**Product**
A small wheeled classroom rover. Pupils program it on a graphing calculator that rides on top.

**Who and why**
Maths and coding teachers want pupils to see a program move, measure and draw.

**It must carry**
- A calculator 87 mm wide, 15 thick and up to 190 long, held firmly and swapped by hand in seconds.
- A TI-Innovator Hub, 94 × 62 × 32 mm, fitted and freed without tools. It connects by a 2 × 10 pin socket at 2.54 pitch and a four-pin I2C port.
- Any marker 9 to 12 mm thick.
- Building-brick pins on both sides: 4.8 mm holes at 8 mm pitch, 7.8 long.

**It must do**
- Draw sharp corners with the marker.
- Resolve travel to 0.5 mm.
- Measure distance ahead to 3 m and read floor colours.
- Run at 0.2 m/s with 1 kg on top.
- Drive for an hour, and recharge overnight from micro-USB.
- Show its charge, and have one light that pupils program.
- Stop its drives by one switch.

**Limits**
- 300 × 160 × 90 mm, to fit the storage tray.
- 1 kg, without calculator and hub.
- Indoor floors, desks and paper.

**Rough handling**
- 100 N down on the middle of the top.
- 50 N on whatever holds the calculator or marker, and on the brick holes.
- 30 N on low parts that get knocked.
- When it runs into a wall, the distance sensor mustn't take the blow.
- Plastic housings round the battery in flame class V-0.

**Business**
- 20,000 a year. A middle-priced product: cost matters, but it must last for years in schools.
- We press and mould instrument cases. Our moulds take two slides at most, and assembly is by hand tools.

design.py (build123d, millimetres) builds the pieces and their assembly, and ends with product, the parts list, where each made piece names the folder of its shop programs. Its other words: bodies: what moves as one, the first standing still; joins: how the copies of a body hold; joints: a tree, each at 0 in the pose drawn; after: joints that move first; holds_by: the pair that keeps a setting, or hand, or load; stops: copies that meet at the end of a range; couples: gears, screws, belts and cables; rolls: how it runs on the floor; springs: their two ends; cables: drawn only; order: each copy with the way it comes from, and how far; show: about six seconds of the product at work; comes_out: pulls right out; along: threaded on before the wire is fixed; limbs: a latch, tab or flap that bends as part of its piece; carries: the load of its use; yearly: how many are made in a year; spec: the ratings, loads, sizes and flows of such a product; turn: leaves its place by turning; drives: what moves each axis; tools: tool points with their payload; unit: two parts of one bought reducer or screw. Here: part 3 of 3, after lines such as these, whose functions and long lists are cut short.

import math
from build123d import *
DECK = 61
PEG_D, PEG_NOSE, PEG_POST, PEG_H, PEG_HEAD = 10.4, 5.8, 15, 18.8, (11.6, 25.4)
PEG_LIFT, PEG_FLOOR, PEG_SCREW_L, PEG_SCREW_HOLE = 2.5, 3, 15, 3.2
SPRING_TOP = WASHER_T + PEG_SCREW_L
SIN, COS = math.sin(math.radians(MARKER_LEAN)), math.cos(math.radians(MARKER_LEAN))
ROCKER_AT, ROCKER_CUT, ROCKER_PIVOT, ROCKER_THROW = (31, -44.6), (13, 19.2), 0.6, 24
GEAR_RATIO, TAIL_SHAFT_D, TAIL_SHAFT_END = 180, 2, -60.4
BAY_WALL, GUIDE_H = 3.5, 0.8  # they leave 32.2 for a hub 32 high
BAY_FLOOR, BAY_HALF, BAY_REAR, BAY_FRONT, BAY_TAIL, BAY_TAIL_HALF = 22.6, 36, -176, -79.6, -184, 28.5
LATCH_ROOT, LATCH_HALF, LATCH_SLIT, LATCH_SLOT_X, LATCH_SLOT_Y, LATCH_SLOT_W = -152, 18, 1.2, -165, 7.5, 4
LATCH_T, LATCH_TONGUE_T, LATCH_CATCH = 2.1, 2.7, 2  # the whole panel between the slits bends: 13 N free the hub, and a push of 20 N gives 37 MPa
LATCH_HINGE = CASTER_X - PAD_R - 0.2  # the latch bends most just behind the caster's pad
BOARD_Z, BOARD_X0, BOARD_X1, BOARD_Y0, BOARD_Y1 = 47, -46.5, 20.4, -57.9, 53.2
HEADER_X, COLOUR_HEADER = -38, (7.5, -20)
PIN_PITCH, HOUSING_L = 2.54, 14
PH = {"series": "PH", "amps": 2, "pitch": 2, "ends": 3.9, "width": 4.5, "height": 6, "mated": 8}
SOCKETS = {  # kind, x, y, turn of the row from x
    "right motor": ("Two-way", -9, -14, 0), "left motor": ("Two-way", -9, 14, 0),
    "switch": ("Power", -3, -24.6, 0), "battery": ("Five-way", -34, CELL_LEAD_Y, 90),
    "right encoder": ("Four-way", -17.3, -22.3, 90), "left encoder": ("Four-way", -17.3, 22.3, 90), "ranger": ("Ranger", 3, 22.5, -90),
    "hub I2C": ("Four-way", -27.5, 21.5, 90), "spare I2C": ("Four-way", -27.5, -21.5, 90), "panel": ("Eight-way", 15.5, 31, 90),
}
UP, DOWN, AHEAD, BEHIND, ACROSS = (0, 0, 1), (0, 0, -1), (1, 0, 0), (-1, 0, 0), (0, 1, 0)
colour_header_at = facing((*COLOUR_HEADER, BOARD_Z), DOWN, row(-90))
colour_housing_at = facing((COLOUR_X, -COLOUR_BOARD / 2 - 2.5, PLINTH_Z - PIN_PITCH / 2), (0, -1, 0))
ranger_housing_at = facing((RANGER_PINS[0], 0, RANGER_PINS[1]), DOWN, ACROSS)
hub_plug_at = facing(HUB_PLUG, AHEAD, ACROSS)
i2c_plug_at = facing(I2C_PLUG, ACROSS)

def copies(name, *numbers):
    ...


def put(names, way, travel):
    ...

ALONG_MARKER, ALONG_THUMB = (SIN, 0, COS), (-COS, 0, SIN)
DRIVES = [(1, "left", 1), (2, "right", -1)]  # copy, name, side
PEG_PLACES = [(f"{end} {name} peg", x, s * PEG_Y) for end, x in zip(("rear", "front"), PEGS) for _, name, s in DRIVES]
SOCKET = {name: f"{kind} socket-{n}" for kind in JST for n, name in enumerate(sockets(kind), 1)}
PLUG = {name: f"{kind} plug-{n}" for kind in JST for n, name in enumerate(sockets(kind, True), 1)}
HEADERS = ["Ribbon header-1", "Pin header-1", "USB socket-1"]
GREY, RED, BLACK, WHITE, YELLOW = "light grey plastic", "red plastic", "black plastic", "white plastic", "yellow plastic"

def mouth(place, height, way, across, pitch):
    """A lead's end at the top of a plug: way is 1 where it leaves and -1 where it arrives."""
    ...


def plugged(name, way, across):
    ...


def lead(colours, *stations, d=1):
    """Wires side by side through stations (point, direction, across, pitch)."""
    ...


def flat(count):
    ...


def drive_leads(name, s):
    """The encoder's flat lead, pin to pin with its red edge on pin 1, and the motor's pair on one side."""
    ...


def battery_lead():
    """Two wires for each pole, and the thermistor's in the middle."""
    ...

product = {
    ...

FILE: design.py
    "limbs": [{"name": "hub latch", "of": "Hub bay-1", "box": [[BAY_TAIL - 1, -LATCH_HALF, BAY_FLOOR - 1], [LATCH_HINGE, LATCH_HALF, BAY_FLOOR + 2 * BAY_WALL]],
               "at": [LATCH_HINGE, 0, BAY_FLOOR + LATCH_T / 2], "axis": [0, -1, 0], "range": [0, 7]}],
    "springs": [{"copy": f"Peg spring-{n}", "from": [name, [x, y, DECK + PEG_FLOOR]], "to": ["frame", [x, y, DECK + SPRING_TOP]]} for n, (name, x, y) in enumerate(PEG_PLACES, 1)],
    "couples": [{"follows": f"{name} rotor", "drive": f"{name} wheel", "ratio": s * GEAR_RATIO, "between": [f"Motor rotor-{n}", f"Output shaft-{n}"], "unit": True} for n, name, s in DRIVES],
    # 0.213 N m an amp over the free current: rated at 0.48 A (0.46 W in the winding, 445 degrees a second), peak at the bridge's 0.68 A.
    # With 1 kg on the deck a wheel needs 0.03 N m to roll, 0.055 to turn on the spot, and 0.06 to speed up by 0.5 m/s2.
    "drives": [{"joint": f"{name} wheel", "by": [f"Gearbox-{n}", f"Output shaft-{n}"], "rated": 0.07, "peak": 0.11, "speed": 440} for n, name, _ in DRIVES],
    "rolls": {"along": [1, 0, 0], "wheels": [[f"{name} wheel", f"Tyre-{n}"] for n, name, _ in DRIVES] + [["caster.turn", "Caster ball-1"]]},
    "tools": [{"on": "Chassis-1", "at": [-85, 0, DECK], "payload_kg": 1}],
    "carries": [{"on": ["Chassis-1"], "newtons": 10}],
    # Rails. Battery: 3.7 V, one protected 2,800 mAh pack with one thermistor and two 2 A contacts a pole, fused at 3 A. Both motors at their limit take 2.5 A from it,
    # and 2.8 A at the 3.3 V where the controller stops them. It is charged at 0.5 A from the micro-USB socket, which then also feeds the rover, with the bridges asleep.
    # The rocker switches it between its white and red wires, and so cuts the drives; the black wire, from its off contact, ends on a free pin.
    # Boost rail: 5.3 V, 1.5 A, to the ranger, the logic's regulator and the motor rail.
    # Motor rail: 4.9 V behind a diode, clamped at 15 V for when the rover is pushed; the DRV8847's two bridges hold each motor to 0.68 A, on the red and black pairs.
    # Logic rail: 3.3 V, 0.1 A, from the boost or from the micro-USB socket, so that the charge lights work with the rocker off:
    # controller, gyroscope, encoders (flat four-way leads), colour sensor (seven-way) and LED panel (eight-way).
    # The hub drives the bridges and the ranger by the 20-way ribbon, and reads controller, gyroscope and colour sensor by the four-wire I2C lead,
    # which has 135 mm beyond its last clip to go round the bay's wall to the port in the hub's rear face.
    "cables": [
        *[wire for _, name, s in DRIVES for wire in drive_leads(name, s)], *battery_lead(),
        *lead([RED, WHITE, BLACK], ((*ROCKER_AT, DECK - 17), DOWN, (0, -1, 0), 7), ((22, -37, 34), (-1, 0.6, -0.3), (0, -1, 0), 2), ((6.6, -33.4, 28.4), (-1, 0.25, -0.15), (-0.3, -1, 0), 1.3),
              plugged("switch", -1, BEHIND), d=1.3),
        *lead(flat(7), mouth(colour_housing_at, HOUSING_L, 1, AHEAD, PIN_PITCH), ((23, -38.5, 10.5), (-1, -0.1, 0.1), (0, -1, 0), 1.2), ((11, -28, 17), (-0.5, 0.6, 0.7), (0, -1, 0), 1.2),
              mouth(colour_header_at, PIN_PITCH + HOUSING_L, -1, (0, -1, 0), PIN_PITCH)),
        *lead(flat(4), mouth(ranger_housing_at, HOUSING_L, 1, ACROSS, PIN_PITCH), ((56.5, 10.6, 6), (-0.1, 1, 0), (1, 0, 0.3), 1.1), ((47, 19.5, 13), BEHIND, ACROSS, 1),
              ((30, 19.5, 13), BEHIND, ACROSS, 1), ((8, 23, 24), (-0.7, 0.1, 1), ACROSS, 1), plugged("ranger", -1, ACROSS)),
        *lead(flat(8), plugged("LED board", 1, AHEAD), ((33, 41, 39.5), (-0.6, -0.2, -1), (1, 1, 0), 1.1), ((22, 35, 31.5), (-1, -0.4, 0), ACROSS, 1.1), plugged("panel", -1, ACROSS)),
        *lead(flat(20), ((HEADER_X - 3.2, 0, BOARD_Z - 14), BEHIND, (0, -1, 0), 1.27), ((-55, 0, 24), (-1, 0, -0.2), (0, -1, 0), 1.27),
              mouth(hub_plug_at, HOUSING_L, -1, (0, -1, 0), 1.27), d=1.2),
        *lead([BLACK, RED, WHITE, YELLOW], plugged("hub I2C", 1, ACROSS), ((-42, 19.5, 22), (-1, -0.1, -0.3), ACROSS, 1.2), ((-71, 19.5, 19), BEHIND, ACROSS, 1.2),
              ((-81.4, 31, 19), ACROSS, AHEAD, 1.2), ((-81.2, 46, 33), UP, (1, -1, 0), 1.2), ((-79.8, 47.4, 46.5), UP, (0, -1, 0), 1.2),
              ((-85.4, 47.4, 52.1), BEHIND, (0, -1, 0), 1.2), ((-124, 47.4, 52.1), BEHIND, (0, -1, 0), 1.2), ((-150, 46.5, 48), (-1, -0.1, -0.15), (0, -1, 1), 1.2),
              ((-170, 43, 45), (-1, -0.1, -0.1), UP, 1.2), ((-179, 34.4, 43), (0, -1, -0.15), UP, 1.2), ((-170, 26, 40.5), (1, -0.1, -0.2), UP, 1.2),
              ((-146, 17, 33), (0.7, -1, -0.3), (1, 0.7, 1), 1.2), mouth(i2c_plug_at, PH["mated"], -1, AHEAD, PH["pitch"]), d=1.1),
    ],
    "order": [
        {"put": ["Chassis-1"]},
        *[step for n, _, s in DRIVES for step in (put(f"Block mount-{n}", (0, -s, 0), 8), put(f"Wafer screw-{n + 4}", (0, s, 0), 12))],
        put(["Rocker switch-1", "Rocker-1"], UP, 22),
        put("LED bezel-1", UP, 8), put("LED overlay-1", UP, 4),
        {"group": "LED board", "steps": [{"put": ["LED board-1"]}, put(SOCKET["LED board"], DOWN, 6)]},

        put("@LED board", DOWN, 60), put(copies("Short screw", 3, 4), DOWN, 60), put(PLUG["LED board"], DOWN, 60),
        {"group": "battery", "steps": [{"put": ["Battery tray-1"]}, put("Battery-1", UP, 10), put(copies("Nut", 3, 4), UP, 6)]},
        put("Cell insulator-1", DOWN, 60), put("@battery", DOWN, 60), put(copies("Deck screw", 1, 2, 3, 4), UP, 12),
        {"group": "main board", "steps": [{"put": ["Main board-1"]}, put([*HEADERS, *(SOCKET[name] for name in SOCKETS)], DOWN, 8)]},
        {"put": ["@main board"], "path": [[0, 4.6, 0], [0, 0, -50]]}, put(copies("Deck screw", 7, 8), DOWN, 50),
        {"group": "nose", "steps": [
            {"put": ["Sensor carrier-1"]},
            put(["Ranger board-1", *copies("Ranger can", 1, 2), *copies("Ranger mesh", 1, 2), "Ranger crystal-1"], AHEAD, 14),
            put(copies("Ranger screw", 1, 2, 3, 4), AHEAD, 20), put("Colour sensor-1", DOWN, 6), put(copies("Short screw", 1, 2), DOWN, 10)]},
        {"put": ["@nose"], "path": [[-14.2, 0, 0], [0, 0, -3], [-3.4, 0, 0], [0, 0, -55]]},
        put(copies("Wafer screw", 7, 8), AHEAD, 24), put(copies("Deck screw", 5, 6), DOWN, 14),
        {"group": "marker holder", "steps": [{"put": ["Marker holder-1"]}, put("Thumb nut-1", (-SIN, 0, -COS), 48)]},
        put("@marker holder", ALONG_MARKER, 55), put(copies("Holder screw", 1, 2), ALONG_MARKER, 25), put("Thumbscrew-1", ALONG_THUMB, 16),
        put(["Left cover bracket-1", "Right cover bracket-1"], DOWN, 60), put(copies("Bracket screw", 1, 2, 3, 4), UP, 12),
        *[step for n, name, s in DRIVES for step in (
            {"group": f"{name} encoder wheel", "steps": [{"put": [f"Encoder hub-{n}"]}, put(f"Encoder disc-{n}", BEHIND, 5)]},
            {"group": f"{name} encoder board", "steps": [{"put": [f"Encoder board-{n}"]}, put([SOCKET[f"{name} {end} end"] for end in ("encoder", "motor")], AHEAD, 8)]},
            {"group": f"{name} drive", "steps": [
                {"put": [f"{piece}-{n}" for piece in ("Gearbox", "Output shaft", "Motor can", "Motor rotor")]},
                put(f"@{name} encoder board", BEHIND, 12), put(f"@{name} encoder wheel", BEHIND, 8),
                put([PLUG[f"{name} {end} end"] for end in ("encoder", "motor")], AHEAD, 8)]},
            {"put": [f"@{name} drive"], "path": [[0, -s * 9.7, 0], [0, 0, -45]]},
            put(copies("Motor screw", 2 * n - 1, 2 * n), (0, s, 0), 30), put(copies("Nut", 2 * n + 3, 2 * n + 4), (0, -s, 0), 5.5))],
        *[put(name, DOWN, 45) for name in ("Seven-way housing-1", "Five-way housing-1", *(PLUG[name] for name in SOCKETS if name in PLUG))], put("Seven-way housing-2", (0, -1, 0), 8),
        put(["Left encoder cover-1", "Right encoder cover-1"], DOWN, 56), put(copies("Cover screw", 1, 2), DOWN, 14),
        {"group": "bay", "steps": [{"put": ["Hub bay-1"]}, put("Caster cup-1", DOWN, 6), put(copies("Caster screw", 1, 2), DOWN, 22), put("Caster ball-1", DOWN, 20),
                                   put(copies("Nut", 1, 2), UP, 8)]},
        put("@bay", DOWN, 55), put(copies("Wafer screw", 1, 2, 3, 4), UP, 12),
        *[put(copies(piece, 1, 2, 3, 4), UP, travel) for piece, travel in (("Washer", 3), ("Peg", 6), ("Peg spring", 20), ("Peg screw", 28))],
        *[step for n, name, s in DRIVES for step in (
            {"group": f"{name} wheel", "steps": [{"put": [f"Wheel-{n}"]}, put(f"Tyre-{n}", (0, s, 0), 12)]},
            put(f"@{name} wheel", (0, s, 0), 10), put(f"Wheel screw-{n}", (0, s, 0), 12))],
        put("Ribbon plug-1", DOWN, 45), {"put": ["Hub plug-1"], "path": [[0, 0, 2], [22, 0, 0], [0, 0, -30]]}, put("Four-way plug-6", BEHIND, 55),
    ],
    "show": [
        *[{"move": {f"{name}.{way}": to for name, _, _ in PEG_PLACES}, "seconds": seconds} for way, to, seconds in (("slide", PEG_LIFT, 0.2), ("turn", 180, 0.8), ("slide", 0, 0.2))],
        {"move": {"rocker": ROCKER_THROW}, "seconds": 0.3},
        {"light": True, "seconds": 0.3},
        {"move": {"roll": 400}, "seconds": 2},
        {"move": {"roll": 0}, "seconds": 2},
    ],
    "spec": {"size": [266, 143, 80], "grams": 860, "volts": 3.7,
             "loads": [*({"on": f"Peg-{n}", "newtons": 50, "way": [1, 0, 0], "at": [x, y, DECK + PEG_POST]} for n, (_, x, y) in enumerate(PEG_PLACES, 1)),
                       {"on": "Chassis-1", "newtons": 100, "way": [0, 0, -1], "at": [-85, 0, DECK]}, {"on": "Marker holder-1", "newtons": 50, "way": [0, 0, -1]},
                       {"on": "Block mount-1", "newtons": 50, "way": [0, -1, 0]}, {"on": "Left encoder cover-1", "newtons": 30, "way": [1, 0, 0]}]},
}
